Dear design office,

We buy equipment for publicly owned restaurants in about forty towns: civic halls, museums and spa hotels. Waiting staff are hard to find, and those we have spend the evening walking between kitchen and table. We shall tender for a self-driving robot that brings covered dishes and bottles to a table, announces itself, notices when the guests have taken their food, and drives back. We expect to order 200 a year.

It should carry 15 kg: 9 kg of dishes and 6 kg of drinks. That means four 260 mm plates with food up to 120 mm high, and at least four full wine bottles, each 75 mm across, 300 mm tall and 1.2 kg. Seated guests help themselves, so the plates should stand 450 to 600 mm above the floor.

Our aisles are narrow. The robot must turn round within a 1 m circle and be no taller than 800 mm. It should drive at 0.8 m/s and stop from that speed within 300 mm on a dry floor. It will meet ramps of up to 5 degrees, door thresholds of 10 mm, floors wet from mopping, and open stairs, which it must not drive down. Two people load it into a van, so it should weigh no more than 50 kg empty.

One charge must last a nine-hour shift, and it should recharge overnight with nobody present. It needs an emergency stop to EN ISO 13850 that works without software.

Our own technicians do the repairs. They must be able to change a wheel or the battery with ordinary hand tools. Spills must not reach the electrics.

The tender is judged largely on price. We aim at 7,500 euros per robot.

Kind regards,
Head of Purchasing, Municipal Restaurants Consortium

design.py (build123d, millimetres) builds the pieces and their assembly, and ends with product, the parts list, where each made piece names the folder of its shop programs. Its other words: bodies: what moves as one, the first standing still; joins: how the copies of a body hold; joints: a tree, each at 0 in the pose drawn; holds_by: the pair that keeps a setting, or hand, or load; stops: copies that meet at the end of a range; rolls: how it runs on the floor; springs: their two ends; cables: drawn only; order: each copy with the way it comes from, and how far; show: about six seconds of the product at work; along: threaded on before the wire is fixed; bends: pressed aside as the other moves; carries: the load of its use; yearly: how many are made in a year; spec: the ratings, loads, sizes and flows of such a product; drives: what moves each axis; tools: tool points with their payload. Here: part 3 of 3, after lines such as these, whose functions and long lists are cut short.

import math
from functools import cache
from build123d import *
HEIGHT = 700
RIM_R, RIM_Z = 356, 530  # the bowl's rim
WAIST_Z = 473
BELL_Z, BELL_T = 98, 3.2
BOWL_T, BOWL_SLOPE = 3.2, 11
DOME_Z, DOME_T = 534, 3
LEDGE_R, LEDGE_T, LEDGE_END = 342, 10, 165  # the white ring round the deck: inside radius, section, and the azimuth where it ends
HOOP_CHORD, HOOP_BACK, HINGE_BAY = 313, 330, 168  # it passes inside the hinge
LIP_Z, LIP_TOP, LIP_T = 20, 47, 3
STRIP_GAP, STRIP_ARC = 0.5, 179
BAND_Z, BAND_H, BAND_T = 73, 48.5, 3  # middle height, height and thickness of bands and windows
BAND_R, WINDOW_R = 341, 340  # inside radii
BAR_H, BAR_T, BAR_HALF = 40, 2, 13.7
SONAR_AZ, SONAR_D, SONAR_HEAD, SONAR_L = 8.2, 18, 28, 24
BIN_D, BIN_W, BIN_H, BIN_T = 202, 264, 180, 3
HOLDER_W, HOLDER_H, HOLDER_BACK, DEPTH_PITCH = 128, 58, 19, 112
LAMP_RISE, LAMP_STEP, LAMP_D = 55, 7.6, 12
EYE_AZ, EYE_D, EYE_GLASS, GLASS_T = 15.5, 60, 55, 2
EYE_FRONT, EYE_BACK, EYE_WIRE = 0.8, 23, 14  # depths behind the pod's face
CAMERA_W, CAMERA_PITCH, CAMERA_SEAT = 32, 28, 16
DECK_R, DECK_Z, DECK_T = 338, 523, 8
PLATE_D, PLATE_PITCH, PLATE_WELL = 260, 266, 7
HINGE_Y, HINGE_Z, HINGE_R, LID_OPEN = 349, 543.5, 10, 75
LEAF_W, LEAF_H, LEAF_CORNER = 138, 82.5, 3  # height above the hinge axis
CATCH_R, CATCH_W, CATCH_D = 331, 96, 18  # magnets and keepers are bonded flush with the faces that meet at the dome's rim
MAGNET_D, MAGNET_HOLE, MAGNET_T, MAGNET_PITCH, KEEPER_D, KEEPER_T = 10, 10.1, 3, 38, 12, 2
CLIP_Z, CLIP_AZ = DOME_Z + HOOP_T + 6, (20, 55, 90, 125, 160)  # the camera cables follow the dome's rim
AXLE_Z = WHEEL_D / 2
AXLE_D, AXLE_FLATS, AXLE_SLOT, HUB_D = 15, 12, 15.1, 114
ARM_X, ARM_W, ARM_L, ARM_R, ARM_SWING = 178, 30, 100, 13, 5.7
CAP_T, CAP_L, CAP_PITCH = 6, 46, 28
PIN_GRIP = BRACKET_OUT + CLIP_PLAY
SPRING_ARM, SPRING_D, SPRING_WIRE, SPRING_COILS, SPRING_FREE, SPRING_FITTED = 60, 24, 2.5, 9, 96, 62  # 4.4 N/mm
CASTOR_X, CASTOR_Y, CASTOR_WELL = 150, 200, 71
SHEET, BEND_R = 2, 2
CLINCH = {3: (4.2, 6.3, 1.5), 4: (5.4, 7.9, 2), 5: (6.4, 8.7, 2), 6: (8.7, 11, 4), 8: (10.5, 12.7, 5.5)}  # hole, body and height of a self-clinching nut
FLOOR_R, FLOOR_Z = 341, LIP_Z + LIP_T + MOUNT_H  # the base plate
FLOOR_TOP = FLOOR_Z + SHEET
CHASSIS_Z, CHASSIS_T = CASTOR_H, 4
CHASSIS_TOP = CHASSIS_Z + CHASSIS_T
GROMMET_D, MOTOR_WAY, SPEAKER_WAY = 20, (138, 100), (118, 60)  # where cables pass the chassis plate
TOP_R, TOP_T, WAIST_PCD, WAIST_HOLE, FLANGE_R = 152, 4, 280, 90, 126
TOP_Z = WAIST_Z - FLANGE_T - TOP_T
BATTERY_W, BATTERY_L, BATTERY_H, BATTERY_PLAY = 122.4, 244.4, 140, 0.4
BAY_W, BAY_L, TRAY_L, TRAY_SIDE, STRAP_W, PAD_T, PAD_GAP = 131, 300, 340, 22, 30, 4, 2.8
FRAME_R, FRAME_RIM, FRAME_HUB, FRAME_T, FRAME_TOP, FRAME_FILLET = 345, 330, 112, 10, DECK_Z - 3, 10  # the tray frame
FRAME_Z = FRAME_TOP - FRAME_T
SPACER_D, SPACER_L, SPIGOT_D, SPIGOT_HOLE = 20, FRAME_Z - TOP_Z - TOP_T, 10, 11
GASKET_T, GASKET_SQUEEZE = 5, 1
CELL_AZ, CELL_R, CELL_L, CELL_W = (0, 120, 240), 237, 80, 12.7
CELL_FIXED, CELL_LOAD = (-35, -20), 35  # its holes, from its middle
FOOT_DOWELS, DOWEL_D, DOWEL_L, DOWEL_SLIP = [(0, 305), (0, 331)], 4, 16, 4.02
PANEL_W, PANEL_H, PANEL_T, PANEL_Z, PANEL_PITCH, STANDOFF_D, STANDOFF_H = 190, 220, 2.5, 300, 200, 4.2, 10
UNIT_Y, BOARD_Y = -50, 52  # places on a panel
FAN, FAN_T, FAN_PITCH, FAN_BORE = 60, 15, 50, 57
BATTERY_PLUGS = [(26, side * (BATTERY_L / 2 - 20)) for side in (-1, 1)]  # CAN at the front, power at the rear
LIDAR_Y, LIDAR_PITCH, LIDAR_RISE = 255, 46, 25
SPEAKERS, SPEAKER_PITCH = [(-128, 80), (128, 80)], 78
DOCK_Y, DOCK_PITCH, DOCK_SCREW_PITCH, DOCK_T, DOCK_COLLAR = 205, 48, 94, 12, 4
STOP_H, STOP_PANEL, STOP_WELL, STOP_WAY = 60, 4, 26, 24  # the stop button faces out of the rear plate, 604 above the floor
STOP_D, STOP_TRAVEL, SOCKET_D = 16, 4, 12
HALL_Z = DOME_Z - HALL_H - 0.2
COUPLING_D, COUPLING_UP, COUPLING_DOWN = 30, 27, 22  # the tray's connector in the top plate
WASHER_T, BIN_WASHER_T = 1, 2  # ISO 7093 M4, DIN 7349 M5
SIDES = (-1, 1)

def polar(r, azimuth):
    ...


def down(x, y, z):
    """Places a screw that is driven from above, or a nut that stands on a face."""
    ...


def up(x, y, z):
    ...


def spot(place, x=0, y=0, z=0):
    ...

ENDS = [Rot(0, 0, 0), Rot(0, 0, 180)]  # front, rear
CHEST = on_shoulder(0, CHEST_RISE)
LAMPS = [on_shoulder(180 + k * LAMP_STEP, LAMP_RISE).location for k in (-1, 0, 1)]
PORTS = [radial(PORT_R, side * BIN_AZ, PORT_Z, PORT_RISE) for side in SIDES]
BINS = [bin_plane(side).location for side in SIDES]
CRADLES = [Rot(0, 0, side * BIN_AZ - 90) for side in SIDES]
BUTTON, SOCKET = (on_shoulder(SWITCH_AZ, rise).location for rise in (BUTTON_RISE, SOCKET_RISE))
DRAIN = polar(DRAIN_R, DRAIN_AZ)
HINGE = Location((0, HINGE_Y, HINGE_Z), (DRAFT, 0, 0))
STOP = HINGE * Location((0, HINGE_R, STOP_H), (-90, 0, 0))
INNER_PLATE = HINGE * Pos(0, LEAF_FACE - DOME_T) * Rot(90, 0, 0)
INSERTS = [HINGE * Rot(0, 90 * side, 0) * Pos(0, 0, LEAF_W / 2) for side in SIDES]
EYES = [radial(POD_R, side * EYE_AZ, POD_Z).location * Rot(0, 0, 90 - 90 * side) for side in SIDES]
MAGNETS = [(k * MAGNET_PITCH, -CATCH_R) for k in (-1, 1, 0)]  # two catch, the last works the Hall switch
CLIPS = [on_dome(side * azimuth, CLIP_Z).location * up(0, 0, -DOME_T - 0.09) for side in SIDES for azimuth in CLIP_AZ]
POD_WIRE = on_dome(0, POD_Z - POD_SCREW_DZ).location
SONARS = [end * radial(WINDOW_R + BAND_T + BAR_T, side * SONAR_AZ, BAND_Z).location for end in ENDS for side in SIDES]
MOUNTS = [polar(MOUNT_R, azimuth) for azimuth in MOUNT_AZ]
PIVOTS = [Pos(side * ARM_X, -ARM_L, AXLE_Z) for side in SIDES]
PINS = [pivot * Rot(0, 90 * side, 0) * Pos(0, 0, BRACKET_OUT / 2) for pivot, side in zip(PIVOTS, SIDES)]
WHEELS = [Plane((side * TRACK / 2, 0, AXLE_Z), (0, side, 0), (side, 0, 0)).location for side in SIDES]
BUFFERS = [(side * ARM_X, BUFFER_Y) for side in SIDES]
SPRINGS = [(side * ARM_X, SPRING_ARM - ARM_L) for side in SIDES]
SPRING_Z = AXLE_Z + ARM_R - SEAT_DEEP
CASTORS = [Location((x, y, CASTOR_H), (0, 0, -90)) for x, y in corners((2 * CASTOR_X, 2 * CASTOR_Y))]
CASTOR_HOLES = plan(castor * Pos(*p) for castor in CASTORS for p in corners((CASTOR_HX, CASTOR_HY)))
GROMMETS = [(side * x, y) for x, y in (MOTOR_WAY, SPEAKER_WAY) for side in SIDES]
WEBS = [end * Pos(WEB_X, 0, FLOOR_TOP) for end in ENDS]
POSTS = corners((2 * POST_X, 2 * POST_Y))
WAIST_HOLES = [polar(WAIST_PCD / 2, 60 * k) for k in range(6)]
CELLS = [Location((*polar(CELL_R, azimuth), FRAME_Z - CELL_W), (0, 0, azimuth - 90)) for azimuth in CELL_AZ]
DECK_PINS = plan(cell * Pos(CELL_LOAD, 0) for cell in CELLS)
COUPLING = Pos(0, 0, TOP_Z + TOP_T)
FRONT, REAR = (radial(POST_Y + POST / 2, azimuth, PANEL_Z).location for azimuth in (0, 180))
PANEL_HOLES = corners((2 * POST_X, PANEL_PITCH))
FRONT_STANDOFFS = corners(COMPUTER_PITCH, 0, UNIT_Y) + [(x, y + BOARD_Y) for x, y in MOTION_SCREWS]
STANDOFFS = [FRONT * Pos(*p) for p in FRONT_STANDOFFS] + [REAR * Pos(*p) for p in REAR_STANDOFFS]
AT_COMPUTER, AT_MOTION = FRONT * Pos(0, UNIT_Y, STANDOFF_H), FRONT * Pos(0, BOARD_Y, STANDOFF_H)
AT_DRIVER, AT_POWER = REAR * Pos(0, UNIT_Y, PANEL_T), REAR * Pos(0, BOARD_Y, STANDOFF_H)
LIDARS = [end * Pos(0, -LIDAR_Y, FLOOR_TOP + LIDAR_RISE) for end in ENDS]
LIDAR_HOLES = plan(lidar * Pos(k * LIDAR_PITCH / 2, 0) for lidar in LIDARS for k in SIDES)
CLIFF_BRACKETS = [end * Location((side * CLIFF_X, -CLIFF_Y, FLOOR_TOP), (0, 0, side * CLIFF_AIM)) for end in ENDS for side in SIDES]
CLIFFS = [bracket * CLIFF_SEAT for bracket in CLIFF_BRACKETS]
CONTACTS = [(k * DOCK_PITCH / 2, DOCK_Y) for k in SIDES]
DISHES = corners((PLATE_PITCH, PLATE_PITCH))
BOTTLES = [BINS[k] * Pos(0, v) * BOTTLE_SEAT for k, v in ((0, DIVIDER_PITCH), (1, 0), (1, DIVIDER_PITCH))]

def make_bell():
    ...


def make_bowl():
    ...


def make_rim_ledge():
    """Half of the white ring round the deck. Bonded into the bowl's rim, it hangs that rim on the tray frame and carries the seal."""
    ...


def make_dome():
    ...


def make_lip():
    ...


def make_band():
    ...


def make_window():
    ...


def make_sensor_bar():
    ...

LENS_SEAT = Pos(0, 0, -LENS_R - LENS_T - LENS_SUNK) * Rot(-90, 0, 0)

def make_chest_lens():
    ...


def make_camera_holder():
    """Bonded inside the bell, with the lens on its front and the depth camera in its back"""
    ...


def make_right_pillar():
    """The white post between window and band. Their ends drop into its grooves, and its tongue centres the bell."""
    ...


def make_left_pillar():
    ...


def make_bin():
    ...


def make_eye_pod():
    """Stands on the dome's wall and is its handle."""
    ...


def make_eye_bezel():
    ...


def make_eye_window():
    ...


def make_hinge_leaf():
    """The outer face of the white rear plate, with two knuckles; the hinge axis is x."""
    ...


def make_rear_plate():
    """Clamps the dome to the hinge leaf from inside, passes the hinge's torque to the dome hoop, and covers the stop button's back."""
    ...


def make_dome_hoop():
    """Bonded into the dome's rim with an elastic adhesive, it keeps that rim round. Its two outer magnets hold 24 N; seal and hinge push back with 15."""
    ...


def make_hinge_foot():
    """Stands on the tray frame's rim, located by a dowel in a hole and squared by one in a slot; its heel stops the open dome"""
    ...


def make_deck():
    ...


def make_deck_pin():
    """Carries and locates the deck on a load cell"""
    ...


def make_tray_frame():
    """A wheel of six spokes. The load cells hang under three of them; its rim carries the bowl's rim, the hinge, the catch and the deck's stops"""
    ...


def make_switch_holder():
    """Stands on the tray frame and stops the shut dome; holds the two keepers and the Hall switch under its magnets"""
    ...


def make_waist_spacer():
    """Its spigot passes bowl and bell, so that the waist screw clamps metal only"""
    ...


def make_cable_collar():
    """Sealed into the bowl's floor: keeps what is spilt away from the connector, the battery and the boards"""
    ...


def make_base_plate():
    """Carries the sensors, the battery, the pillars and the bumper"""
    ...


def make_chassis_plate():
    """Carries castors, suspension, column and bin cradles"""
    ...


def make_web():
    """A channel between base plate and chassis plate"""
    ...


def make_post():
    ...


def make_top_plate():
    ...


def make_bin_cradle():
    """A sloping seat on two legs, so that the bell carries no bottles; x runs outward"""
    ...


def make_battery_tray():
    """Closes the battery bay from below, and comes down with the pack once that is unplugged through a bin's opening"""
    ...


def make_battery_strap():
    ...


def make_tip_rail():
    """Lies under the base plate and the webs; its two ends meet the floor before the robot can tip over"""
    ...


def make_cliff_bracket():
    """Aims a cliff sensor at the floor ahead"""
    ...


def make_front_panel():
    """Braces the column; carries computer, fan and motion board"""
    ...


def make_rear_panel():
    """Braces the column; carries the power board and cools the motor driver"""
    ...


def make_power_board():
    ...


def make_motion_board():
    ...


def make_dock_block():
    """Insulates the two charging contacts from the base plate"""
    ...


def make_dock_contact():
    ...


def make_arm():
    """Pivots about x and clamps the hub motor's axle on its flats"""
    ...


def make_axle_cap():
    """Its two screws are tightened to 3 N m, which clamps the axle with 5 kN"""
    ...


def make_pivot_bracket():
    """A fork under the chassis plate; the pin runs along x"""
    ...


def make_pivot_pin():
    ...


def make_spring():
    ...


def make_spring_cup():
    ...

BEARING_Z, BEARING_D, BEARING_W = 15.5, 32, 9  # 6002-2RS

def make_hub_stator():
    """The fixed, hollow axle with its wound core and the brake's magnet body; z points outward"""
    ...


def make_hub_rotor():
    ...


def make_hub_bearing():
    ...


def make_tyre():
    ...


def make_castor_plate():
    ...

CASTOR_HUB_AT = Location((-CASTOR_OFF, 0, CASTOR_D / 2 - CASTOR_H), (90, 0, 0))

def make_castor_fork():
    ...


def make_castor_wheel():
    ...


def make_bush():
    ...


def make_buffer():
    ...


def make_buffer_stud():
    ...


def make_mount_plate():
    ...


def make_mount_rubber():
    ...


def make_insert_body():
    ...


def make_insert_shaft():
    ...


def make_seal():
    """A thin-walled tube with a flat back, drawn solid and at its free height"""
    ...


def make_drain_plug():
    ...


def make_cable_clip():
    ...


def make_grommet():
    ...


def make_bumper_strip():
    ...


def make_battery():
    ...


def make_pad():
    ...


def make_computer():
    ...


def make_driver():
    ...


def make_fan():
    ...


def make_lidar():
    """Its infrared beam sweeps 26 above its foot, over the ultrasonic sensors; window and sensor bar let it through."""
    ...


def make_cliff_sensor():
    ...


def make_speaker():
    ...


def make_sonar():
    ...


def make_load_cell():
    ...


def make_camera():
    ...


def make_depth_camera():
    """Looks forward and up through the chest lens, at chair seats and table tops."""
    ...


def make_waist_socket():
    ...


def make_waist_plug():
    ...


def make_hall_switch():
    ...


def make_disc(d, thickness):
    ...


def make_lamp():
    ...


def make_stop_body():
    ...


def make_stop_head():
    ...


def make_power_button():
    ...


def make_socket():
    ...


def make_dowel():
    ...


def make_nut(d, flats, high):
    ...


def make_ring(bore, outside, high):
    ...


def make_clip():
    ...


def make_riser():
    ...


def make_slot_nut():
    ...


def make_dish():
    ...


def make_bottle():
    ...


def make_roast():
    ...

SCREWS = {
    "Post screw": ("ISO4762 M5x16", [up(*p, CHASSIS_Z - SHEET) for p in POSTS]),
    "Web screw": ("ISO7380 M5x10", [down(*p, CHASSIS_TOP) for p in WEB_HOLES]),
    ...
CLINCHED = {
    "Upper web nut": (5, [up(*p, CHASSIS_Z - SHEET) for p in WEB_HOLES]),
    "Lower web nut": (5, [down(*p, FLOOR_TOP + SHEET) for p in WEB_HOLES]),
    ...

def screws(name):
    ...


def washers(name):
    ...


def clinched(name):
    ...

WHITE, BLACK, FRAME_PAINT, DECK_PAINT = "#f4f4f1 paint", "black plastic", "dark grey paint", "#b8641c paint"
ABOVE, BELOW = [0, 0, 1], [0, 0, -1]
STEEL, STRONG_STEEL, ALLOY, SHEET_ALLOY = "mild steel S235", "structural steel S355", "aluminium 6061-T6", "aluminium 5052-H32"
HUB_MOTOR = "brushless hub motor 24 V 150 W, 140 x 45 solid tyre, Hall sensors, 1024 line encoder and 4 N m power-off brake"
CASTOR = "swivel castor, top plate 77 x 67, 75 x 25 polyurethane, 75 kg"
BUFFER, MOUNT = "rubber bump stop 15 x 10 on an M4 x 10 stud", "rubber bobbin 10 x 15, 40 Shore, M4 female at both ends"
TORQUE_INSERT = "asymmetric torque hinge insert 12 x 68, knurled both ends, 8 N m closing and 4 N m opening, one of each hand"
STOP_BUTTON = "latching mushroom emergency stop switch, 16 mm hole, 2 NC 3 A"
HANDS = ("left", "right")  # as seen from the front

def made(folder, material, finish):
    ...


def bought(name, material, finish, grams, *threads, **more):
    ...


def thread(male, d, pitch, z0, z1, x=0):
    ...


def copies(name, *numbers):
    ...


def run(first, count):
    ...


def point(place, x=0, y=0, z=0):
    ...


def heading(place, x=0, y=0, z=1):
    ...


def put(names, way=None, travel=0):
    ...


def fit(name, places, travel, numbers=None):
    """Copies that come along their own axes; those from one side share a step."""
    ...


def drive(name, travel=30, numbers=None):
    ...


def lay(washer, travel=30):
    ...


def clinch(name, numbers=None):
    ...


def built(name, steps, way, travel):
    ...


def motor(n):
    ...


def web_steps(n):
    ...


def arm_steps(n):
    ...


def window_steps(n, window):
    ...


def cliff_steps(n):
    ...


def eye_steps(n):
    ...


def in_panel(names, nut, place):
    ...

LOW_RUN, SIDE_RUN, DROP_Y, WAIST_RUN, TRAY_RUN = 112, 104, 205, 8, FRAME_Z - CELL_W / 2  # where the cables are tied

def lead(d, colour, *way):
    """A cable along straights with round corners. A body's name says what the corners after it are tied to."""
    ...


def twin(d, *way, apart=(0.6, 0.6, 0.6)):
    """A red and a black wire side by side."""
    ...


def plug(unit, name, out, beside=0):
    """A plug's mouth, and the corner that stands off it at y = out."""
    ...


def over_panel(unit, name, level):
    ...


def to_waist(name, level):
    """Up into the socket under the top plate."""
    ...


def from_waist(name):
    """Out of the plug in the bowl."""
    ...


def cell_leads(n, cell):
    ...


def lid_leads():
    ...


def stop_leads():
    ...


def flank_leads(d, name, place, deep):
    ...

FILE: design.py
def motor_lead(hand, side):
    start, x, y = plug("driver", hand, 140), side * MOTOR_WAY[0], MOTOR_WAY[1]
    return lead(6, "black", *start, (x, 140, start[1].Z), (x, y, 150), (x, y, AXLE_Z), f"{hand} arm",
                (x, 0, AXLE_Z), (side * (ARM_X - ARM_W / 2), 0, AXLE_Z))


def eye_leads(hand, side, eye):
    name, hole, x, y = f"{hand} eye", spot(POD_WIRE, side * 1.5), side * (HINGE_BAY + LEAF_W) / 4, HOOP_BACK + 7
    start, waist = plug("computer", name, -126), to_waist(name, PANEL_Z)
    return [lead(2.5, "white", *start, (side * SIDE_RUN, -126, start[1].Z), (side * SIDE_RUN, waist[0][1], PANEL_Z), *waist),
            lead(2.5, "white", *from_waist(name), (side * 50, 80, TRAY_RUN), (x, 285, TRAY_RUN), (x, y - 18, FRAME_TOP + 4), (x, y, FRAME_TOP + 8), (x, y, CLIP_Z),
                 "dome", *[(*polar(RIM_R - 6, side * azimuth), CLIP_Z) for azimuth in range(160, 0, -10)], hole + Vector(0, 14, 0), hole - Vector(0, 17, 0),
                 spot(eye, -65, 0, -EYE_WIRE), spot(eye, -CAMERA_W / 2, 0, -EYE_WIRE - 1))]


def sensor_leads(name, end):
    """Two ultrasonic sensors, two cliff sensors and both wires of the bumper strip of one end."""
    back, strip = WINDOW_R + BAND_T + BAR_T - SONAR_L, FLOOR_R + STRIP_GAP
    left, right = ([spot(sensor, 0, 22, 6), spot(sensor, 0, 6.5, 6)] for sensor in CLIFFS[:2])
    tails = [[(-66, -240, 56), *left],
             *[[(*polar(strip - 30, azimuth), 52), (*polar(strip - 12, azimuth), FLOOR_TOP + 3), (*polar(strip, azimuth), FLOOR_TOP + 3)] for azimuth in (-12, -11.4)],
             [(*polar(back - 30, -SONAR_AZ), BAND_Z), (*polar(back, -SONAR_AZ), BAND_Z)],
             [(40, -212, 60), (*polar(back - 30, SONAR_AZ), BAND_Z), (*polar(back, SONAR_AZ), BAND_Z)],
             [(62, -204, 56), *right]]
    leads = []
    for k, tail in enumerate(tails):
        lane = 3 * (k - (len(tails) - 1) / 2)
        start = plug("motion", name, -146 + lane, lane if name == "front" else -lane)
        trunk = [(start[1].X, start[1].Y, LOW_RUN)]
        if name == "rear":
            trunk += [(SIDE_RUN + 3 - lane, start[1].Y, LOW_RUN), (SIDE_RUN + 3 - lane, 120 - lane, LOW_RUN)]
        drop = (-42 + lane, -DROP_Y + lane)
        leads.append(lead(2.5, "grey", *start, *trunk, *[spot(end, *p) for p in [(*drop, LOW_RUN), (*drop, tail[0][2]), *tail]]))
    return leads


def scanner_tail(end):
    level = FLOOR_TOP + LIDAR_RISE + 10
    return [spot(end, *p) for p in ((0, -DROP_Y, LOW_RUN), (0, -DROP_Y, level), (0, 19 - LIDAR_Y, level))]


def speaker_leads(hand, side):
    start, x, y = plug("motion", f"{hand} speaker", -134), side * SPEAKER_WAY[0], SPEAKER_WAY[1]
    return twin(1.5, *start, (x - side * 6, -134, start[1].Z), (x - side * 6, -134, LOW_RUN + 10), (x, y, LOW_RUN + 10), (x, y, FLOOR_TOP + 17))


def dock_lead(side, colour):
    start, (x, y), level = plug("power", "dock", 140, side * 2), CONTACTS[side > 0], FLOOR_Z + DOCK_COLLAR + WASHER_T + 1.6
    return lead(3, colour, *start, (start[1].X, 140, LOW_RUN + 14), (x, y + 18, LOW_RUN + 14), (x, y + 18, level), (x, y + 3.5, level))


def battery_end(k, out):
    (x, y), level = BATTERY_PLUGS[k], FLOOR_Z + BATTERY_H + 5
    return [(x, out, level), (x, y + math.copysign(12, y), level)]


def lamp_leads(k, lamp):
    return twin(1.5, *plug("power", "lamps", 150, 5 * (1 - k)), spot(lamp, z=-40), spot(lamp, z=-24))


if __name__ == "__main__":
    assembly = Compound(children=[
        Pos(0, 0, CHASSIS_Z) * make_chassis_plate(),  # Chassis plate-1
        Pos(0, 0, FLOOR_Z) * make_base_plate(),  # Base plate-1
        *[end * Pos(0, 0, FLOOR_Z) * make_tip_rail() for end in ENDS],  # Tip rail
        *[place * make_web() for place in WEBS],  # Web
        *[down(*p, CHASSIS_TOP) * make_post() for p in POSTS],  # Post
        Pos(0, 0, TOP_Z) * make_top_plate(),  # Top plate-1
        COUPLING * make_waist_socket(),  # Waist socket-1
        COUPLING * up(0, 0, -TOP_T) * make_nut(COUPLING_D, 36, 4),  # Waist socket nut-1
        COUPLING * make_waist_plug(),  # Waist plug-1
        *[down(*p, CHASSIS_Z) * make_grommet() for p in GROMMETS],  # Grommet
        *[place * make_bin_cradle() for place in CRADLES],  # Bin cradle
        *[place * make_castor_plate() for place in CASTORS],  # Castor plate
        *[place * make_castor_fork() for place in CASTORS],  # Castor fork
        *[place * make_castor_wheel() for place in CASTORS],  # Castor wheel
        *[place * make_pivot_bracket() for place in PIVOTS],  # Pivot bracket
        *[place * make_pivot_pin() for place in PINS],  # Pivot pin
        *[place * Pos(0, 0, -PIN_GRIP - 1.02) * Rot(0, 0, 90) * make_clip() for place in PINS],  # Pivot clip
        *[place * make_arm() for place in PIVOTS],  # Arm
        *[place * Rot(0, 90 * k, 0) * Pos(0, 0, ARM_W / 2) * make_bush() for place in PIVOTS for k in SIDES],  # Bush
        *[place * Pos(0, ARM_L, -AXLE_FLATS / 2 - CAP_T) * make_axle_cap() for place in PIVOTS],  # Axle cap
        *[place * make_hub_stator() for place in WHEELS],  # Hub stator
        *[place * make_hub_rotor() for place in WHEELS],  # Hub rotor
        *[place * Pos(0, 0, k * BEARING_Z) * make_hub_bearing() for place in WHEELS for k in SIDES],  # Hub bearing
        *[place * make_tyre() for place in WHEELS],  # Tyre
        *[down(*p, SPRING_Z) * make_spring() for p in SPRINGS],  # Spring
        *[down(*p, CHASSIS_TOP) * make_spring_cup() for p in SPRINGS],  # Spring cup
        *[place * make_buffer() for p in BUFFERS for place in (up(*p, CHASSIS_Z), down(*p, FLOOR_TOP))],  # Buffer
        *[place * make_buffer_stud() for p in BUFFERS for place in (up(*p, CHASSIS_Z), down(*p, FLOOR_TOP))],  # Buffer stud
        Pos(0, 0, FLOOR_Z - SHEET) * make_battery_tray(),  # Battery tray-1
        Pos(0, 0, FLOOR_Z) * make_battery(),  # Battery-1
        Pos(0, 0, FLOOR_Z + BATTERY_H + PAD_GAP - PAD_T) * make_pad(),  # Battery pad-1
        Pos(0, 0, FLOOR_Z) * make_battery_strap(),  # Battery strap-1
        *[down(*p, FLOOR_TOP) * make_riser() for p in LIDAR_HOLES],  # Scanner standoff
        *[place * make_lidar() for place in LIDARS],  # Laser scanner
        *[place * make_cliff_bracket() for place in CLIFF_BRACKETS],  # Cliff bracket
        *[place * make_cliff_sensor() for place in CLIFFS],  # Cliff sensor
        *[down(*p, FLOOR_TOP) * make_speaker() for p in SPEAKERS],  # Loudspeaker
        Pos(0, DOCK_Y, FLOOR_Z) * make_dock_block(),  # Dock block-1
        *[down(*p, FLOOR_Z - DOCK_T) * make_dock_contact() for p in CONTACTS],  # Dock contact
        FRONT * make_front_panel(),  # Front panel-1
        REAR * make_rear_panel(),  # Rear panel-1
        *[side * Pos(*p) * make_slot_nut() for side in (FRONT, REAR) for p in PANEL_HOLES],  # Slot nut
        *[place * make_ring(3, STANDOFF_D, STANDOFF_H) for place in STANDOFFS],  # Standoff
        AT_COMPUTER * make_computer(),  # Computer-1
        AT_MOTION * make_motion_board(),  # Motion board-1
        AT_DRIVER * make_driver(),  # Motor driver-1
        AT_POWER * make_power_board(),  # Power board-1
        FRONT * up(0, UNIT_Y, 0) * make_fan(),  # Fan-1
        *[end * make_left_pillar() for end in ENDS],  # Left pillar
        *[end * make_right_pillar() for end in ENDS],  # Right pillar
        *[Pos(0, 0, BAND_Z) * Rot(0, 0, 90 * side) * make_band() for side in SIDES],  # Band
        Pos(0, 0, BAND_Z) * ENDS[0] * make_window(),  # Front window-1
        Pos(0, 0, BAND_Z) * ENDS[1] * make_window(),  # Rear window-1
        *[Pos(0, 0, BAND_Z) * end * make_sensor_bar() for end in ENDS],  # Sensor bar
        *[place * make_sonar() for place in SONARS],  # Ultrasonic sensor
        *[place * up(0, 0, -BAR_T - BAND_T - 0.2) * make_nut(SONAR_D, 24, 4) for place in SONARS],  # Ultrasonic sensor nut
        *[down(*p, LIP_Z + LIP_T) * make_mount_rubber() for p in MOUNTS],  # Mount rubber

        *[place * make_mount_plate() for p in MOUNTS for place in (down(*p, LIP_Z + LIP_T), up(*p, FLOOR_Z))],  # Mount plate
        Location() * make_lip(),  # Bumper lip-1
        *[end * make_bumper_strip() for end in ENDS],  # Bumper strip
        Location() * make_bell(),  # Bell-1
        *[place * make_bin() for place in BINS],  # Bin
        CHEST.location * make_camera_holder(),  # Camera holder-1
        CHEST.location * Pos(0, 0, -HOLDER_BACK) * make_depth_camera(),  # Depth camera-1
        CHEST.location * LENS_SEAT * make_chest_lens(),  # Chest lens-1
        *[place * make_lamp() for place in LAMPS],  # Lamp
        *[place * up(0, 0, -BELL_T - 0.1) * make_nut(LAMP_D, 15, 2.5) for place in LAMPS],  # Lamp nut
        Location() * make_bowl(),  # Bowl-1
        down(*DRAIN, WAIST_Z) * make_drain_plug(),  # Drain plug-1
        *[Location((0, 0, (RIM_Z + FRAME_TOP) / 2), (0, 0, side * LEDGE_END / 2)) * make_rim_ledge() for side in SIDES],  # Rim ledge
        STOP * make_stop_body(),  # Stop button body-1
        STOP * make_stop_head(),  # Stop button head-1
        STOP * up(0, 0, -STOP_PANEL) * make_nut(STOP_D, 19, 4),  # Stop button nut-1
        BUTTON * make_power_button(),  # Power button-1
        BUTTON * up(0, 0, -BELL_T - 0.17) * make_nut(STOP_D, 18, 3),  # Power button nut-1
        SOCKET * make_socket(),  # Charging socket-1
        SOCKET * up(0, 0, -BELL_T - 0.1) * make_nut(SOCKET_D, 14, 4),  # Charging socket nut-1
        Location() * make_switch_holder(),  # Switch holder-1
        Pos(0, -CATCH_R, HALL_Z) * make_hall_switch(),  # Dome switch-1
        *[down(*p, DOME_Z - KEEPER_T) * make_disc(KEEPER_D, KEEPER_T) for p in MAGNETS[:2]],  # Keeper
        Pos(0, 0, WAIST_Z + BOWL_T) * make_cable_collar(),  # Cable collar-1
        Location() * make_seal(),  # Rim seal-1
        *[down(*p, WAIST_Z + BOWL_T) * make_ring(SPIGOT_D, SPACER_D, GASKET_T) for p in WAIST_HOLES],  # Waist washer
        *[down(*p, FRAME_Z - SPACER_L) * make_waist_spacer() for p in WAIST_HOLES],  # Waist spacer
        Pos(0, 0, FRAME_Z) * make_tray_frame(),  # Tray frame-1
        *[place * make_load_cell() for place in CELLS],  # Load cell
        *[down(*p, FRAME_Z) * make_deck_pin() for p in DECK_PINS],  # Deck pin
        *[down(*p, FRAME_Z) * make_dowel() for p in FOOT_DOWELS],  # Foot dowel
        Pos(0, 0, DECK_Z) * make_deck(),  # Deck-1
        Pos(0, HINGE_Y, HINGE_Z) * make_hinge_foot(),  # Hinge foot-1
        HINGE * make_hinge_leaf(),  # Hinge leaf-1
        *[place * make_insert_body() for place in INSERTS],  # Torque insert body
        *[place * make_insert_shaft() for place in INSERTS],  # Torque insert shaft
        Location() * make_dome(),  # Dome-1
        INNER_PLATE * make_rear_plate(),  # Rear plate-1
        Pos(0, 0, DOME_Z) * make_dome_hoop(),  # Dome hoop-1
        *[down(*p, DOME_Z) * make_disc(MAGNET_D, MAGNET_T) for p in MAGNETS],  # Dome magnet
        *[place * make_cable_clip() for place in CLIPS],  # Cable clip
        Location() * make_eye_pod(),  # Eye pod-1
        *[place * make_eye_bezel() for place in EYES],  # Eye bezel
        *[place * Pos(0, 0, -CAMERA_SEAT) * make_camera() for place in EYES],  # Camera
        *[place * Pos(0, 0, -EYE_FRONT - GLASS_T) * make_eye_window() for place in EYES],  # Eye window
        *[down(*p, DECK_Z + DECK_T) * make_dish() for p in DISHES],  # Dinner plate
        *[down(*p, DECK_Z + DECK_T + PLATE_WELL) * Rot(0, 0, 35) * make_roast() for p in DISHES[1:3]],  # Roast
        *[place * make_bottle() for place in BOTTLES],  # Wine bottle
        *screws("Post screw"),  # Post screw
        *screws("Web screw"),  # Web screw
        *screws("Base screw"),  # Base screw
        *screws("Castor bolt"),  # Castor bolt
        *screws("Bracket screw"),  # Bracket screw
        *screws("Cap screw"),  # Cap screw
        *screws("Cup screw"),  # Cup screw
        *screws("Cradle screw"),  # Cradle screw
        *screws("Bin screw"),  # Bin screw
        *screws("Tray screw"),  # Tray screw
        *screws("Strap screw"),  # Strap screw
        *screws("Pillar screw"),  # Pillar screw
        *screws("Mount screw"),  # Mount screw
        *screws("Lip screw"),  # Lip screw
        *screws("Scanner screw"),  # Scanner screw
        *screws("Sensor screw"),  # Sensor screw
        *screws("Cliff screw"),  # Cliff screw
        *screws("Dock screw"),  # Dock screw
        *screws("Terminal screw"),  # Terminal screw
        *screws("Panel screw"),  # Panel screw
        *screws("Board screw"),  # Board screw
        *screws("Fan screw"),  # Fan screw
        *screws("Driver screw"),  # Driver screw
        *screws("Top screw"),  # Top screw
        *screws("Depth camera screw"),  # Depth camera screw
        *screws("Waist screw"),  # Waist screw
        *screws("Cell screw"),  # Cell screw
        *screws("Pin screw"),  # Pin screw
        *screws("Overload screw"),  # Overload screw
        *screws("Foot screw"),  # Foot screw
        *screws("Holder screw"),  # Holder screw
        *screws("Hoop screw"),  # Hoop screw
        *screws("Leaf screw"),  # Leaf screw
        *screws("Pod screw"),  # Pod screw
        *screws("Camera screw"),  # Camera screw
        *screws("Bezel screw"),  # Bezel screw
        *washers("Bin washer"),  # Bin washer
        *washers("Lip washer"),  # Lip washer
        *washers("Terminal washer"),  # Terminal washer
        *clinched("Upper web nut"),  # Upper web nut
        *clinched("Lower web nut"),  # Lower web nut
        *clinched("Bracket nut"),  # Bracket nut
        *clinched("Castor nut"),  # Castor nut
        *clinched("Cliff nut"),  # Cliff nut
        *clinched("Tray nut"),  # Tray nut
        *clinched("Rail nut"),  # Rail nut
        *clinched("Sensor nut"),  # Sensor nut
        *clinched("Buffer nut"),  # Buffer nut
        *clinched("Strap nut"),  # Strap nut
        *clinched("Cradle nut"),  # Cradle nut
        *clinched("Fan nut"),  # Fan nut
        *clinched("Driver nut"),  # Driver nut
        *clinched("Waist nut"),  # Waist nut
    ])


product = {
    "name": "Restaurant food delivery robot",
    "yearly": 200,
    "pieces": {
        "Bell": made("bell", "ABS", WHITE),
        "Bowl": made("bowl", "ABS", WHITE),
        "Bumper lip": made("bumper_lip", "ABS", WHITE),
        "Dome": made("dome", "PETG", "#8a7468 clear"),
        "Bin": made("bin", "ABS", "#8f9194 plastic"),
        "Band": made("band", "ABS", "#a4601e plastic"),
        "Front window": made("window", "acrylic", "#1e3a12 plastic"),
        "Rear window": made("window", "acrylic", "#5a1010 plastic"),
        "Sensor bar": made("sensor_bar", "acrylic", BLACK),
        "Chest lens": made("chest_lens", "acrylic", BLACK),
        "Left pillar": made("left_pillar", "PA12", WHITE),
        "Right pillar": made("right_pillar", "PA12", WHITE),
        "Eye pod": made("eye_pod", "PA12", WHITE),
        "Eye bezel": made("eye_bezel", "PA12", BLACK),
        "Eye window": made("eye_window", "acrylic", BLACK),
        "Camera holder": made("camera_holder", "PA12", BLACK),
        "Switch holder": made("switch_holder", "PA12", DECK_PAINT),
        "Dock block": made("dock_block", "PA12", BLACK),
        "Deck": made("deck", "plywood", DECK_PAINT),
        "Deck pin": made("deck_pin", ALLOY, "aluminium"),
        "Tray frame": made("tray_frame", ALLOY, "aluminium"),
        "Hinge foot": made("hinge_foot", ALLOY, "aluminium"),
        "Hinge leaf": made("hinge_leaf", ALLOY, WHITE),
        "Rear plate": made("rear_plate", ALLOY, WHITE),
        "Dome hoop": made("dome_hoop", ALLOY, WHITE),
        "Rim ledge": made("rim_ledge", "ABS", "#f4f4f1 plastic"),
        "Cliff bracket": made("cliff_bracket", STEEL, "zinc steel"),
        "Chassis plate": made("chassis_plate", STRONG_STEEL, FRAME_PAINT),
        "Base plate": made("base_plate", STRONG_STEEL, FRAME_PAINT),
        "Web": made("web", STEEL, "zinc steel"),
        "Bin cradle": made("bin_cradle", STEEL, "zinc steel"),
        "Battery tray": made("battery_tray", STEEL, "zinc steel"),
        "Battery strap": made("battery_strap", STEEL, "zinc steel"),
        "Post": made("post", "aluminium 6063-T6", "aluminium"),
        "Top plate": made("top_plate", ALLOY, "aluminium"),
        "Front panel": made("front_panel", SHEET_ALLOY, "aluminium"),
        "Rear panel": made("rear_panel", SHEET_ALLOY, "aluminium"),
        "Tip rail": made("tip_rail", SHEET_ALLOY, "aluminium"),
        "Arm": made("arm", ALLOY, "aluminium"),
        "Axle cap": made("axle_cap", STRONG_STEEL, "zinc steel"),
        "Pivot bracket": made("pivot_bracket", STRONG_STEEL, "zinc steel"),
        "Pivot pin": made("pivot_pin", "stainless steel 303", "stainless steel"),
        "Spring": made("spring", "spring steel", "zinc steel"),
        "Spring cup": made("spring_cup", ALLOY, "aluminium"),
        "Dock contact": made("dock_contact", "brass C360", "nickel"),
        "Power board": made("power_board", "FR4", "green"),
        "Motion board": made("motion_board", "FR4", "green"),
        "Cable collar": made("cable_collar", "PA12", "white plastic"),
        "Waist spacer": made("waist_spacer", ALLOY, "aluminium"),

        "Hub stator": bought(HUB_MOTOR, "steel", "steel", 1300),
        "Hub rotor": bought(HUB_MOTOR, "aluminium", "black paint", 880),
        "Hub bearing": bought(HUB_MOTOR, "bearing steel", "steel", 30),
        "Tyre": bought(HUB_MOTOR, "rubber", "black rubber", 260),
        "Castor plate": bought(CASTOR, "zinc steel", "zinc steel", 153),
        "Castor fork": bought(CASTOR, "zinc steel", "zinc steel", 194),
        "Castor wheel": bought(CASTOR, "polyurethane", "grey", 87),
        "Pivot clip": {"bought": "DIN6799 8"},
        "Bush": bought("flanged plain bush 10 x 12 x 10, flange 18, plastic", "filled pa6 with solid lubricant", "dark grey plastic", 0.7),
        "Buffer": bought(BUFFER, "rubber", "black rubber", 1.5),
        "Buffer stud": bought(BUFFER, "zinc steel", "zinc steel", 2.4, thread(True, 4, 0.7, 0, -10)),
        "Mount rubber": bought(MOUNT, "rubber", "black rubber", 1),
        "Mount plate": bought(MOUNT, "zinc steel", "zinc steel", 1.3, thread(False, 4, 0.7, 0, 4.5)),
        "Torque insert body": bought(TORQUE_INSERT, "stainless steel", "stainless steel", 26),
        "Torque insert shaft": bought(TORQUE_INSERT, "hardened steel", "steel", 25),
        "Rim seal": bought("self-adhesive hollow silicone seal 5 x 5, wall 0.4, closing force 8 N a metre", "silicone", "white rubber", 30),
        "Keeper": bought("steel disc 12 x 2, counterpart for magnets", "mild steel", "nickel", 1.8),
        "Cable clip": bought("self-adhesive clip for a 3 mm cable", "pc", "clear", 0.2),
        "Grommet": bought("slit push-in rubber grommet for a 20 mm hole, grips a 6 mm cable, 4 mm panel", "rubber", "black rubber", 3),
        "Foot dowel": {"bought": f"ISO2338 {DOWEL_D}x{DOWEL_L}"},
        "Drain plug": bought("push-in blanking plug for an 8 mm hole, 3 mm panel", "silicone", "white rubber", 0.6),
        "Slot nut": bought("T-slot nut for 20 x 20 profile, M4, slide-in, steel", "mild steel", "zinc steel", 2.2, thread(False, 4, 0.7, -0.4, -5)),
        "Standoff": {"bought": "STANDOFF M3x10"},
        "Scanner standoff": bought("brass hexagon spacer M3 x 25, male-female", "brass", "brass", 5.6,
                                   thread(True, 3, 0.5, 0, -6), thread(False, 3, 0.5, LIDAR_RISE, LIDAR_RISE - 7)),
        "Waist washer": bought("rubber washer 10 x 20 x 5, 40 Shore", "rubber EPDM", "black rubber", 1.4),
        **{name: bought("large or penny washer ISO7093 M4, 12 x 1, zinc steel", "mild steel", "zinc steel", 0.8) for name in ("Lip washer", "Terminal washer")},
        "Bin washer": bought("thick washer DIN7349 M5, 15 x 2, zinc steel", "mild steel", "zinc steel", 2.4),
        "Battery pad": bought("self-adhesive foam strip 28 x 4, 200 long", "foam", "black rubber", 3),

        "Battery": bought("LiFePO4 battery pack 25.6 V 20 Ah 30 A peak, with protection board, thermistor and CAN", "ABS", "#1d3f78 plastic", 5400),
        "Computer": bought("single-board computer 12 V 15 W with Wi-Fi and heat sink", "FR4", "black", 210),
        "Motor driver": bought("two-channel hub motor servo driver 24 V, 15 A a channel, CAN, two brake outputs, shorts the phases when its supply drops", "aluminium", "black paint", 430),
        "Fan": bought("brushless DC fan 60 x 60 x 15, 12 V 1.5 W", "pbt, glass-filled", BLACK, 41),
        "Laser scanner": bought("laser scanner 360 degrees 12 m, 5 V 1 W, USB", "ABS", BLACK, 47),
        "Cliff sensor": bought("infrared distance sensor 10 to 80 cm, 5 V", "ABS", BLACK, 4),
        "Ultrasonic sensor": bought("ultrasonic sensor M18 x 1, 5 V, 2 m", "pbt", "dark grey plastic", 14, thread(True, SONAR_D, 1, 0, -SONAR_L)),
        "Ultrasonic sensor nut": bought("sensor lock nut M18 x 1, 24 across flats", "brass", "nickel", 8.7, thread(False, SONAR_D, 1, 0, 4)),
        "Bumper strip": bought("self-adhesive hollow safety contact strip 14 x 10, 1080 long, 28 V 1 A, switches at 2 mm", "rubber EPDM", "white rubber", 105),
        "Loudspeaker": bought("enclosed loudspeaker 70 x 31, 8 ohm 2 W", "ABS", BLACK, 26),
        "Load cell": bought("single point load cell 50 kg, 80 x 12.7 x 12.7", "aluminium", "aluminium", 29,
                            *[thread(False, 5, 0.8, 0, CELL_W, x) for x in CELL_FIXED], thread(False, 4, 0.7, CELL_W, 0, CELL_LOAD)),
        "Camera": bought("USB camera module 32 x 32, 5 V 1 W, M12 lens", "FR4", "black", 12),
        "Depth camera": bought("stereo depth camera 90 x 25 x 25 with mounting ears, 87 x 58 degrees, USB, 5 V 2 W", "aluminium", "black", 75),
        "Waist socket": bought("sealed circular panel connector, 32 poles 3 A, keyed, 30 mm hole", "pa6, glass-filled", BLACK, 32,
                               thread(True, COUPLING_D, 1, 0, -12), thread(True, COUPLING_D - 3, 1, 3, 13)),
        "Waist socket nut": bought("thin panel nut M30x1, hexagon 36, 4 thick, brass", "brass", "nickel", 14, thread(False, COUPLING_D, 1, 0, 4)),
        "Waist plug": bought("sealed circular cable connector, 32 poles 3 A, keyed, with coupling ring", "pa6, glass-filled", BLACK, 30, thread(False, COUPLING_D - 3, 1, 3, 13)),
        "Lamp": bought("panel indicator lamp 12 mm, LED, 12 V DC, amber", "pc", "#f0a020 plastic", 12, thread(True, LAMP_D, 1, 0, -22)),
        "Lamp nut": bought("thin panel nut M12x1, hexagon 15, 2.5 thick, brass", "brass", "nickel", 1.7, thread(False, LAMP_D, 1, 0, 2.5)),
        "Stop button body": bought(STOP_BUTTON, "pa6", "yellow plastic", 10, thread(True, STOP_D, 1, -0.5, -9.5)),
        "Stop button head": bought(STOP_BUTTON, "pa6", "red plastic", 6),
        "Stop button nut": bought("thin panel nut M16x1, hexagon 19, 4 thick", "pa6", "grey plastic", 1.5, thread(False, STOP_D, 1, 0, 4)),
        "Power button": bought("panel push button 16 mm, latching, flush, 3 A", "stainless steel", "stainless steel", 14, thread(True, STOP_D, 1, 0, -15)),
        "Power button nut": bought("thin panel nut M16x1, hexagon 18, 3 thick, brass", "brass", "nickel", 2, thread(False, STOP_D, 1, 0, 3)),
        "Charging socket": bought("DC barrel socket, panel 5.5 x 2.5, M12, 30 V 5 A", "pa6, glass-filled", BLACK, 2.6, thread(True, SOCKET_D, 1, 0, -14)),
        "Charging socket nut": bought("thin panel nut M12x1, hexagon 14, 4 thick, brass", "brass", "nickel", 2, thread(False, SOCKET_D, 1, 0, 4)),
        "Dome switch": bought("Hall switch in a flat housing 19 x 8 x 5, 5 V, 30 mT", "pbt", BLACK, 2),
        "Dome magnet": {"bought": f"MAGNET {MAGNET_D}x{MAGNET_T}"},
        **{name: {"bought": size} for name, (size, _) in SCREWS.items()},
        "Leaf screw": {"bought": SCREWS["Leaf screw"][0], "finish": WHITE},
        **{name: {"bought": f"CLINCH M{size}"} for name, (size, _) in CLINCHED.items()},
        "Overload screw": bought("set screw ISO4026 M5x10 with a nylon locking patch", "steel", "blackened steel", 1.1, thread(True, 5, 0.8, 0, -10)),
        "Castor nut": bought("self-clinching nut M8 for a 10.5 mm hole", "mild steel", "zinc steel", 3.6, thread(False, 8, 1.25, -0.9, CLINCH[8][2])),

        "Dinner plate": bought("dinner plate 260", "porcelain", "white", 600, prop=True),
        "Roast": bought("roast chicken", "food", "#b5541a", 900, prop=True),
        "Wine bottle": bought("wine bottle 0.75 l, full", "glass", "#14200f plastic", 1200, prop=True),
    },
    "bodies": {
        "chassis": ["Chassis plate-1"],
        **{f"{hand} arm": [f"Arm-{n}", f"Axle cap-{n}", f"Hub stator-{n}", *copies("Bush", 2 * n - 1, 2 * n), *copies("Cap screw", 2 * n - 1, 2 * n)]
           for n, hand in enumerate(HANDS, 1)},
        **{f"{hand} wheel": motor(n)[1:] for n, hand in enumerate(HANDS, 1)},
        **{f"castor fork {n}": [f"Castor fork-{n}"] for n in run(1, 4)},
        **{f"castor wheel {n}": [f"Castor wheel-{n}"] for n in run(1, 4)},
        "dome": ["Dome-1", "Hinge leaf-1", "Rear plate-1", "Dome hoop-1", "Eye pod-1", "Stop button body-1", "Stop button nut-1",
                 *copies("Dome magnet", 1, 2, 3), *copies("Cable clip", *run(1, len(CLIPS))),
                 *[f"{name}-{n}" for name in ("Torque insert body", "Eye bezel", "Eye window", "Camera") for n in (1, 2)],
                 *[f"{name}-{n}" for name in ("Leaf screw", "Hoop screw", "Pod screw", "Camera screw", "Bezel screw") for n in run(1, 4)]],
        "stop button": ["Stop button head-1"],
    },
    "joins": [
        *[[f"Bush-{n}", f"Arm-{(n + 1) // 2}", "press"] for n in run(1, 4)],
        *[[f"{name} web nut-{n}", f"Web-{(n + 2) // 3}", "press"] for name in ("Upper", "Lower") for n in run(1, 6)],
        *[[f"Cradle nut-{n}", f"Bin cradle-{(n + 1) // 2}", "press"] for n in run(1, 4)],
        *[[f"Cliff nut-{n}", f"Cliff bracket-{(n + 1) // 2}", "press"] for n in run(1, 8)],
        *[[f"Foot dowel-{n}", "Tray frame-1", "press"] for n in (1, 2)],
        *[[f"{name}-{n}", sheet, "press"] for name, sheet in (("Bracket nut", "Chassis plate-1"), ("Tray nut", "Base plate-1"), ("Rail nut", "Base plate-1"), ("Strap nut", "Battery tray-1"),
                                                              ("Sensor nut", "Base plate-1"), ("Buffer nut", "Base plate-1"), ("Castor nut", "Chassis plate-1"),
                                                              ("Fan nut", "Front panel-1"), ("Driver nut", "Rear panel-1"), ("Waist nut", "Top plate-1"))
          for n in run(1, len(CLINCHED[name][1]))],
        *[[f"Standoff-{n}", "Front panel-1" if n <= len(FRONT_STANDOFFS) else "Rear panel-1", "press"] for n in run(1, len(STANDOFFS))],
        # The inserts' knurls, 0.3 larger than their reamed holes, are drawn as plain cylinders
        *[[f"Torque insert body-{n}", "Hinge leaf-1", "press"] for n in (1, 2)],
        *[[f"Torque insert shaft-{n}", "Hinge foot-1", "press"] for n in (1, 2)],
        *[[f"Grommet-{n}", "Chassis plate-1", "snap"] for n in run(1, len(GROMMETS))],
        ["Battery pad-1", "Battery strap-1", "glue"],
        ["Sensor bar-1", "Front window-1", "glue"], ["Sensor bar-2", "Rear window-1", "glue"],
        *[[f"Bumper strip-{n}", "Bumper lip-1", "glue"] for n in (1, 2)],
        ["Camera holder-1", "Bell-1", "glue"], ["Chest lens-1", "Camera holder-1", "glue"],
        *[[f"Rim ledge-{n}", "Bowl-1", "glue"] for n in (1, 2)], *[["Rim seal-1", f"Rim ledge-{n}", "glue"] for n in (1, 2)],
        ["Dome switch-1", "Switch holder-1", "glue"], ["Drain plug-1", "Bowl-1", "snap"],
        ["Cable collar-1", "Bowl-1", "glue"], *[[f"Keeper-{n}", "Switch holder-1", "glue"] for n in (1, 2)],
        ["Rear plate-1", "Dome-1", "glue"], ["Dome hoop-1", "Dome-1", "glue"],
        *[[f"Dome magnet-{n}", "Dome hoop-1", "glue"] for n in (1, 2, 3)],
        *[[f"Cable clip-{n}", "Dome-1", "glue"] for n in run(1, len(CLIPS))],
        *[[f"Eye window-{n}", f"Eye bezel-{n}", "glue"] for n in (1, 2)],
        *[["Deck-1", f"Deck pin-{n}", "rests"] for n in run(1, 3)],
        *[[f"Dinner plate-{n}", "Deck-1", "rests"] for n in run(1, 4)],
        *[[f"Roast-{n}", f"Dinner plate-{n + 1}", "rests"] for n in (1, 2)],
        ["Wine bottle-1", "Bin-1", "rests"], ["Wine bottle-2", "Bin-2", "rests"], ["Wine bottle-3", "Bin-2", "rests"],
    ],
    "joints": [
        # An arm drops only over a dip in the floor, or when the robot is lifted.
        *[{"name": f"{hand} arm", "type": "hinge", "on": "chassis", "moves": f"{hand} arm", "at": point(pivot), "axis": [1, 0, 0],
           "range": [-ARM_SWING, ARM_SWING]} for hand, pivot in zip(HANDS, PIVOTS)],
        *[{"name": f"{hand} wheel", "type": "hinge", "on": f"{hand} arm", "moves": f"{hand} wheel", "at": point(wheel), "axis": [1, 0, 0]}
          for hand, wheel in zip(HANDS, WHEELS)],
        *[{"name": f"castor swivel {n}", "type": "hinge", "on": "chassis", "moves": f"castor fork {n}", "at": point(castor), "axis": ABOVE}
          for n, castor in enumerate(CASTORS, 1)],
        *[{"name": f"castor wheel {n}", "type": "hinge", "on": f"castor fork {n}", "moves": f"castor wheel {n}", "at": point(castor * CASTOR_HUB_AT), "axis": [1, 0, 0]}
          for n, castor in enumerate(CASTORS, 1)],
        # The lid weighs 4.1 kg: 11.8 N m when shut, against 16 N m of closing friction, or 12.8 when the inserts are a fifth weak.
        {"name": "dome", "type": "hinge", "on": "chassis", "moves": "dome", "at": point(HINGE), "axis": [-1, 0, 0], "range": [0, LID_OPEN],
         "holds_by": ["Torque insert body-1", "Torque insert shaft-1"]},
        {"name": "stop button", "type": "slide", "on": "dome", "moves": "stop button", "at": point(STOP), "axis": heading(STOP, z=-1), "range": [0, STOP_TRAVEL],
         "holds_by": ["Stop button body-1", "Stop button head-1"]},
    ],
    "stops": [
        *[{"joint": f"{hand} arm", "at": ARM_SWING, "between": [f"Arm-{n}", f"Buffer-{2 * n - 1}"]} for n, hand in enumerate(HANDS, 1)],
        *[{"joint": f"{hand} arm", "at": -ARM_SWING, "between": [f"Arm-{n}", f"Buffer-{2 * n}"]} for n, hand in enumerate(HANDS, 1)],
        {"joint": "dome", "at": 0, "between": ["Dome hoop-1", "Switch holder-1"]},
        {"joint": "dome", "at": LID_OPEN, "between": ["Hinge leaf-1", "Hinge foot-1"]},
    ],
    "bends": [["Rim seal-1", "Dome hoop-1"]],
    "springs": [{"copy": f"Spring-{n}", "from": ["chassis", [x, y, SPRING_Z + SPRING_FITTED]], "to": [f"{hand} arm", [x, y, SPRING_Z]]}
                for n, (hand, (x, y)) in enumerate(zip(HANDS, SPRINGS), 1)],
    "rolls": {"along": [0, -1, 0], "wheels": [*[[f"{hand} wheel", f"Tyre-{n}"] for n, hand in enumerate(HANDS, 1)],
                                              *[[f"castor wheel {n}", f"Castor wheel-{n}"] for n in run(1, 4)]]},
    "drives": [{"joint": f"{hand} wheel", "by": motor(n)[:2], "rated": 3, "peak": 9, "speed": 660, "brake": True} for n, hand in enumerate(HANDS, 1)],
    "tools": [{"on": "Deck-1", "at": [0, 0, DECK_Z + DECK_T], "payload_kg": 9},
              *[{"on": f"Bin-{n}", "at": point(place, z=BIN_T), "payload_kg": 3} for n, place in enumerate(BINS, 1)]],
    "carries": [{"on": ["Deck-1"], "newtons": 90}, {"on": ["Bin-1"], "newtons": 30}, {"on": ["Bin-2"], "newtons": 30}],
    # Supply rails
    #   25.6 V, 20 A (30 A peak): the battery, through the 30 A main fuse on the power board.
    #   25.6 V drive rail, 15 A: through two relays in series to the motor driver and the brakes. Each relay's coil lies behind its own contact of the stop button.
    #     A resistor behind the stop button charges the driver before they close; the motion board reads the rail, and the link between the relays for a welded contact.
    #   25.6 V logic rail, 1.5 A: through a 3 A fuse and the power button to both converters.
    #   12 V, 2 A: computer (15 W, and 6 W for its USB ports), fan and the three lamps, which a transistor on the power board switches.
    #   5 V, 2 A: over the link to the motion board, its sensors and its amplifier. The motion board makes its own 3.3 V.
    #   29.2 V, 5 A in: dock contacts or charging socket, each through a pair of diodes on copper pours, then a 7.5 A fuse.
    # What reaches what
    #   Hub motors (three phases, brake, Hall sensors, encoder): motor driver, one 6 mm cable each through the hollow axle.
    #     Without the drive rail the driver shorts the phases and the brakes close; they hold the loaded robot on a 5 degree ramp, which asks 1.8 N m a wheel.
    #   Motor driver and battery: CAN to the motion board. Motion board: serial line to the computer.
    #   Load cells, dome switch, ultrasonic and cliff sensors, bumper strips, loudspeakers: their plugs on the motion board.
    #   Laser scanners, eye cameras, depth camera: USB to the computer.
    #   The tray's seven leads part at the waist connector. The bell's leads, the fuses and all plugs are reached through the bins' openings.
    # The plugs and ring terminals on the leads, and the ties that hold them to the posts, are not drawn
    "cables": [
        *twin(4.5, *plug("power", "battery", 160), *battery_end(1, 160), apart=(-0.6, 0, 0.4)),
        *twin(4.5, *plug("power", "motors", 142), *plug("driver", "supply", 142)[::-1], apart=(0.3, 0, 0.7)),
        *[motor_lead(hand, side) for hand, side in zip(HANDS, SIDES)],
        lead(3, "blue", *plug("motion", "battery", -131), *battery_end(0, -131)),
        lead(3, "blue", *over_panel("motion", "driver", 420), (76, 135, 420), (76, 135, 294), *plug("driver", "can", 135)[::-1]),
        lead(3, "blue", *plug("motion", "host", -130), *plug("computer", "host", -130)[::-1]),
        lead(4, "grey", *over_panel("power", "link", 422), *over_panel("motion", "link", 422)[::-1]),
        *twin(2, *plug("power", "computer", 126), (SIDE_RUN, 126, 389), (SIDE_RUN, 126, 250), (SIDE_RUN, -128, 250), *plug("computer", "supply", -128)[::-1]),
        *twin(1.5, *over_panel("power", "fan", 418), (12, -82, 418), (12, -82, PANEL_Z + UNIT_Y + FAN / 2)),
        *stop_leads(), *flank_leads(1.8, "button", BUTTON, 30), *flank_leads(2.2, "socket", SOCKET, 18),
        dock_lead(-1, "black"), dock_lead(1, "red"),
        *[wire for k, lamp in enumerate(LAMPS) for wire in lamp_leads(k, lamp)],
        *[wire for n, cell in enumerate(CELLS, 1) for wire in cell_leads(n, cell)], *lid_leads(),
        *sensor_leads("front", ENDS[0]), *sensor_leads("rear", ENDS[1]),
        *[wire for hand, side in zip(HANDS, SIDES) for wire in speaker_leads(hand, side)],
        lead(3.5, "black", *plug("computer", "front scanner", -135), (0, -135, LOW_RUN), *scanner_tail(ENDS[0])),
        lead(3.5, "black", *plug("computer", "rear scanner", -128), (-SIDE_RUN, -128, 250), (-SIDE_RUN, -128, LOW_RUN), (-SIDE_RUN, 120, LOW_RUN), *scanner_tail(ENDS[1])),
        lead(3.5, "black", *plug("computer", "depth camera", -170), spot(CHEST.location, z=-90), spot(CHEST.location, z=-HOLDER_BACK - 14)),
        *[wire for hand, side, eye in zip(HANDS, SIDES, EYES) for wire in eye_leads(hand, side, eye)],
    ],
    "order": [
        put("Chassis plate-1"), *clinch("Bracket nut"), *clinch("Castor nut"), put(copies("Grommet", *run(1, 4)), ABOVE, 20), *web_steps(1), *web_steps(2), *drive("Web screw"),
        put(copies("Post", *run(1, 4)), ABOVE, 20), *drive("Post screw", 80),
        *[put([f"Castor plate-{n}", f"Castor fork-{n}", f"Castor wheel-{n}"], BELOW, 80) for n in run(1, 4)],
        put(copies("Pivot bracket", 1, 2), BELOW, 60), *drive("Bracket screw", 60),
        *[{"put": [f"Castor bolt-{n}"], "path": [[0, 0, -22], [math.copysign(40, x - math.copysign(CASTOR_X, x)), 0, 0], [0, 0, -100]]} for n, (x, _) in enumerate(CASTOR_HOLES, 1)],
        *[put([f"Buffer-{n}", f"Buffer stud-{n}"], BELOW, 30) for n in (1, 3)],
        *arm_steps(1), *arm_steps(2), *fit("Pivot pin", PINS, 60), put(copies("Pivot clip", 1, 2), [0, -1, 0], 30),
        put(copies("Spring", 1, 2), ABOVE, 80), put(copies("Spring cup", 1, 2), ABOVE, 60), *drive("Cup screw", 60),
        *built("base", [
            put("Base plate-1"), *clinch("Tray nut"), *clinch("Rail nut"), *clinch("Sensor nut"), *clinch("Buffer nut"),
            *[put([f"Buffer-{n}", f"Buffer stud-{n}"], ABOVE, 30) for n in (2, 4)],
            put(copies("Scanner standoff", *run(1, 4)), ABOVE, 30), put(copies("Laser scanner", 1, 2), ABOVE, 30), *drive("Scanner screw", 40),
            *[step for n in run(1, 4) for step in cliff_steps(n)], put(copies("Loudspeaker", 1, 2), ABOVE, 30), *drive("Sensor screw"),
            *built("dock", [put("Dock block-1"), put(copies("Dock contact", 1, 2), BELOW, 20), *lay("Terminal washer"), *drive("Terminal screw")], BELOW, 20),
            *drive("Dock screw"),
            put(copies("Left pillar", 1, 2) + copies("Right pillar", 1, 2), ABOVE, 30), *drive("Pillar screw"),
            *[put([f"Mount rubber-{n}", *copies("Mount plate", 2 * n - 1, 2 * n)], BELOW, 20) for n in run(1, 4)], *drive("Mount screw"),
        ], BELOW, 130), put(copies("Tip rail", 1, 2), BELOW, 40), *drive("Base screw"),
        *built("battery", [
            put("Battery tray-1"), *clinch("Strap nut"), put("Battery-1", ABOVE, 40),
            *built("strap", [put("Battery strap-1"), put("Battery pad-1", BELOW, 150)], ABOVE, 160), *drive("Strap screw", 160),
        ], BELOW, 200), *drive("Tray screw"),
        *[step for n in (1, 2) for step in built(f"cradle {n}", [put(f"Bin cradle-{n}"), *clinch("Cradle nut", run(2 * n - 1, 2))], ABOVE, 100)],
        *drive("Cradle screw", 20),
        put(copies("Slot nut", *run(1, 8)[::2]), ABOVE, 300), put(copies("Slot nut", *run(1, 8)[1::2]), ABOVE, 100),
        *built("front panel", [
            put("Front panel-1"), *clinch("Fan nut"), put(copies("Standoff", *run(1, 8)), heading(FRONT, z=-1), 20),
            put(["Computer-1", "Motion board-1"], heading(FRONT), 20), *drive("Board screw", 30, run(1, 8)),
            put("Fan-1", heading(FRONT, z=-1), 20), *drive("Fan screw"),
        ], heading(FRONT), 260), *drive("Panel screw", 30, run(1, 4)),
        *built("rear panel", [
            put("Rear panel-1"), *clinch("Driver nut"), put(copies("Standoff", *run(9, 4)), heading(REAR, z=-1), 20),
            put(["Motor driver-1", "Power board-1"], heading(REAR), 20), *drive("Driver screw", 40), *drive("Board screw", 30, run(9, 4)),
        ], heading(REAR), 260), *drive("Panel screw", 30, run(5, 4)),
        *built("top", [put("Top plate-1"), *clinch("Waist nut"), *in_panel("Waist socket-1", "Waist socket nut-1", COUPLING)], ABOVE, 40), *drive("Top screw"),
        put(copies("Band", 1, 2), ABOVE, 80), *window_steps(1, "Front window-1"), *window_steps(2, "Rear window-1"),
        *built("bumper", [put("Bumper lip-1"), put(copies("Bumper strip", 1, 2), ABOVE, 20)], BELOW, 60), *lay("Lip washer"), *drive("Lip screw"),
        *built("bell", [
            put("Bell-1"),
            *built("chest", [put("Camera holder-1"), put("Chest lens-1", heading(CHEST.location), 20),
                             put("Depth camera-1", heading(CHEST.location, z=-1), 20), *drive("Depth camera screw")], heading(CHEST.location, z=-1), 30),
            *[step for n, place in enumerate(LAMPS, 1) for step in in_panel(f"Lamp-{n}", f"Lamp nut-{n}", place)],
            *in_panel("Power button-1", "Power button nut-1", BUTTON), *in_panel("Charging socket-1", "Charging socket nut-1", SOCKET),
        ], ABOVE, 400),
        *built("bowl", [put("Bowl-1"), put("Cable collar-1", ABOVE, 20), put("Drain plug-1", BELOW, 10)], ABOVE, 60),
        put("Waist plug-1", ABOVE, 40), put(copies("Waist washer", *run(1, 6)), ABOVE, 60), put(copies("Waist spacer", *run(1, 6)), ABOVE, 60),
        *built("tray", [
            put("Tray frame-1"), put(copies("Foot dowel", 1, 2), ABOVE, 20), put(copies("Load cell", 1, 2, 3), BELOW, 20), *drive("Cell screw"),
            put(copies("Deck pin", 1, 2, 3), ABOVE, 20), *drive("Pin screw"), *drive("Overload screw"),
            *built("catch", [put("Switch holder-1"), put(["Dome switch-1", *copies("Keeper", 1, 2)], ABOVE, 10)], ABOVE, 20), *drive("Holder screw"),
            put("Hinge foot-1", ABOVE, 20), *drive("Foot screw"),
            *built("leaf", [put("Hinge leaf-1"), *in_panel(["Stop button body-1", "Stop button head-1"], "Stop button nut-1", STOP)], ABOVE, 30),
            *[put([f"Torque insert body-{n}", f"Torque insert shaft-{n}"], heading(place), 80) for n, place in enumerate(INSERTS, 1)],
        ], ABOVE, 60), *drive("Waist screw", 70),
        put("Rim ledge-1", ABOVE, 20), put("Rim ledge-2", ABOVE, 20), put("Rim seal-1", ABOVE, 20),
        # The bins go in last and come out first: their openings are the service hatches.
        *fit("Bin", [port.location for port in PORTS], 260), *lay("Bin washer", 200), *drive("Bin screw", 200),
        put("Deck-1", ABOVE, 120), put(copies("Dinner plate", *run(1, 4)), ABOVE, 30), put(copies("Roast", 1, 2), ABOVE, 30),
        {"group": "dome", "steps": [
            put("Dome-1"), *fit("Cable clip", CLIPS, 20),
            *built("pod", [put("Eye pod-1"), *eye_steps(1), *eye_steps(2), *drive("Bezel screw")], [0, -1, 0], 50), *drive("Pod screw"),
            *built("hoop", [put("Dome hoop-1"), put(copies("Dome magnet", 1, 2, 3), BELOW, 10), put("Rear plate-1", ABOVE, 20), *drive("Hoop screw")], BELOW, 100),
        ]}, {"put": ["@dome"], "path": [[0, -26, 2], [200 * v for v in heading(HINGE)]]}, *drive("Leaf screw"),
        *[put(f"Wine bottle-{n}", heading(place), 200) for n, place in enumerate(BOTTLES, 1)],
    ],
    "show": [
        {"move": {"roll": 800}, "seconds": 1.8},
        {"light": True, "seconds": 0.4},
        {"move": {"dome": LID_OPEN}, "seconds": 1.1},
        {"move": {"dome": 0}, "seconds": 1.1},
        {"move": {f"castor swivel {n}": 180 for n in run(1, 4)}, "seconds": 0.4},
        {"move": {"roll": 0}, "seconds": 1.8},
    ],
    "spec": {"size": [None, None, HEIGHT], "grams": 41400, "volts": 25.6, "run_hours": 9},
}
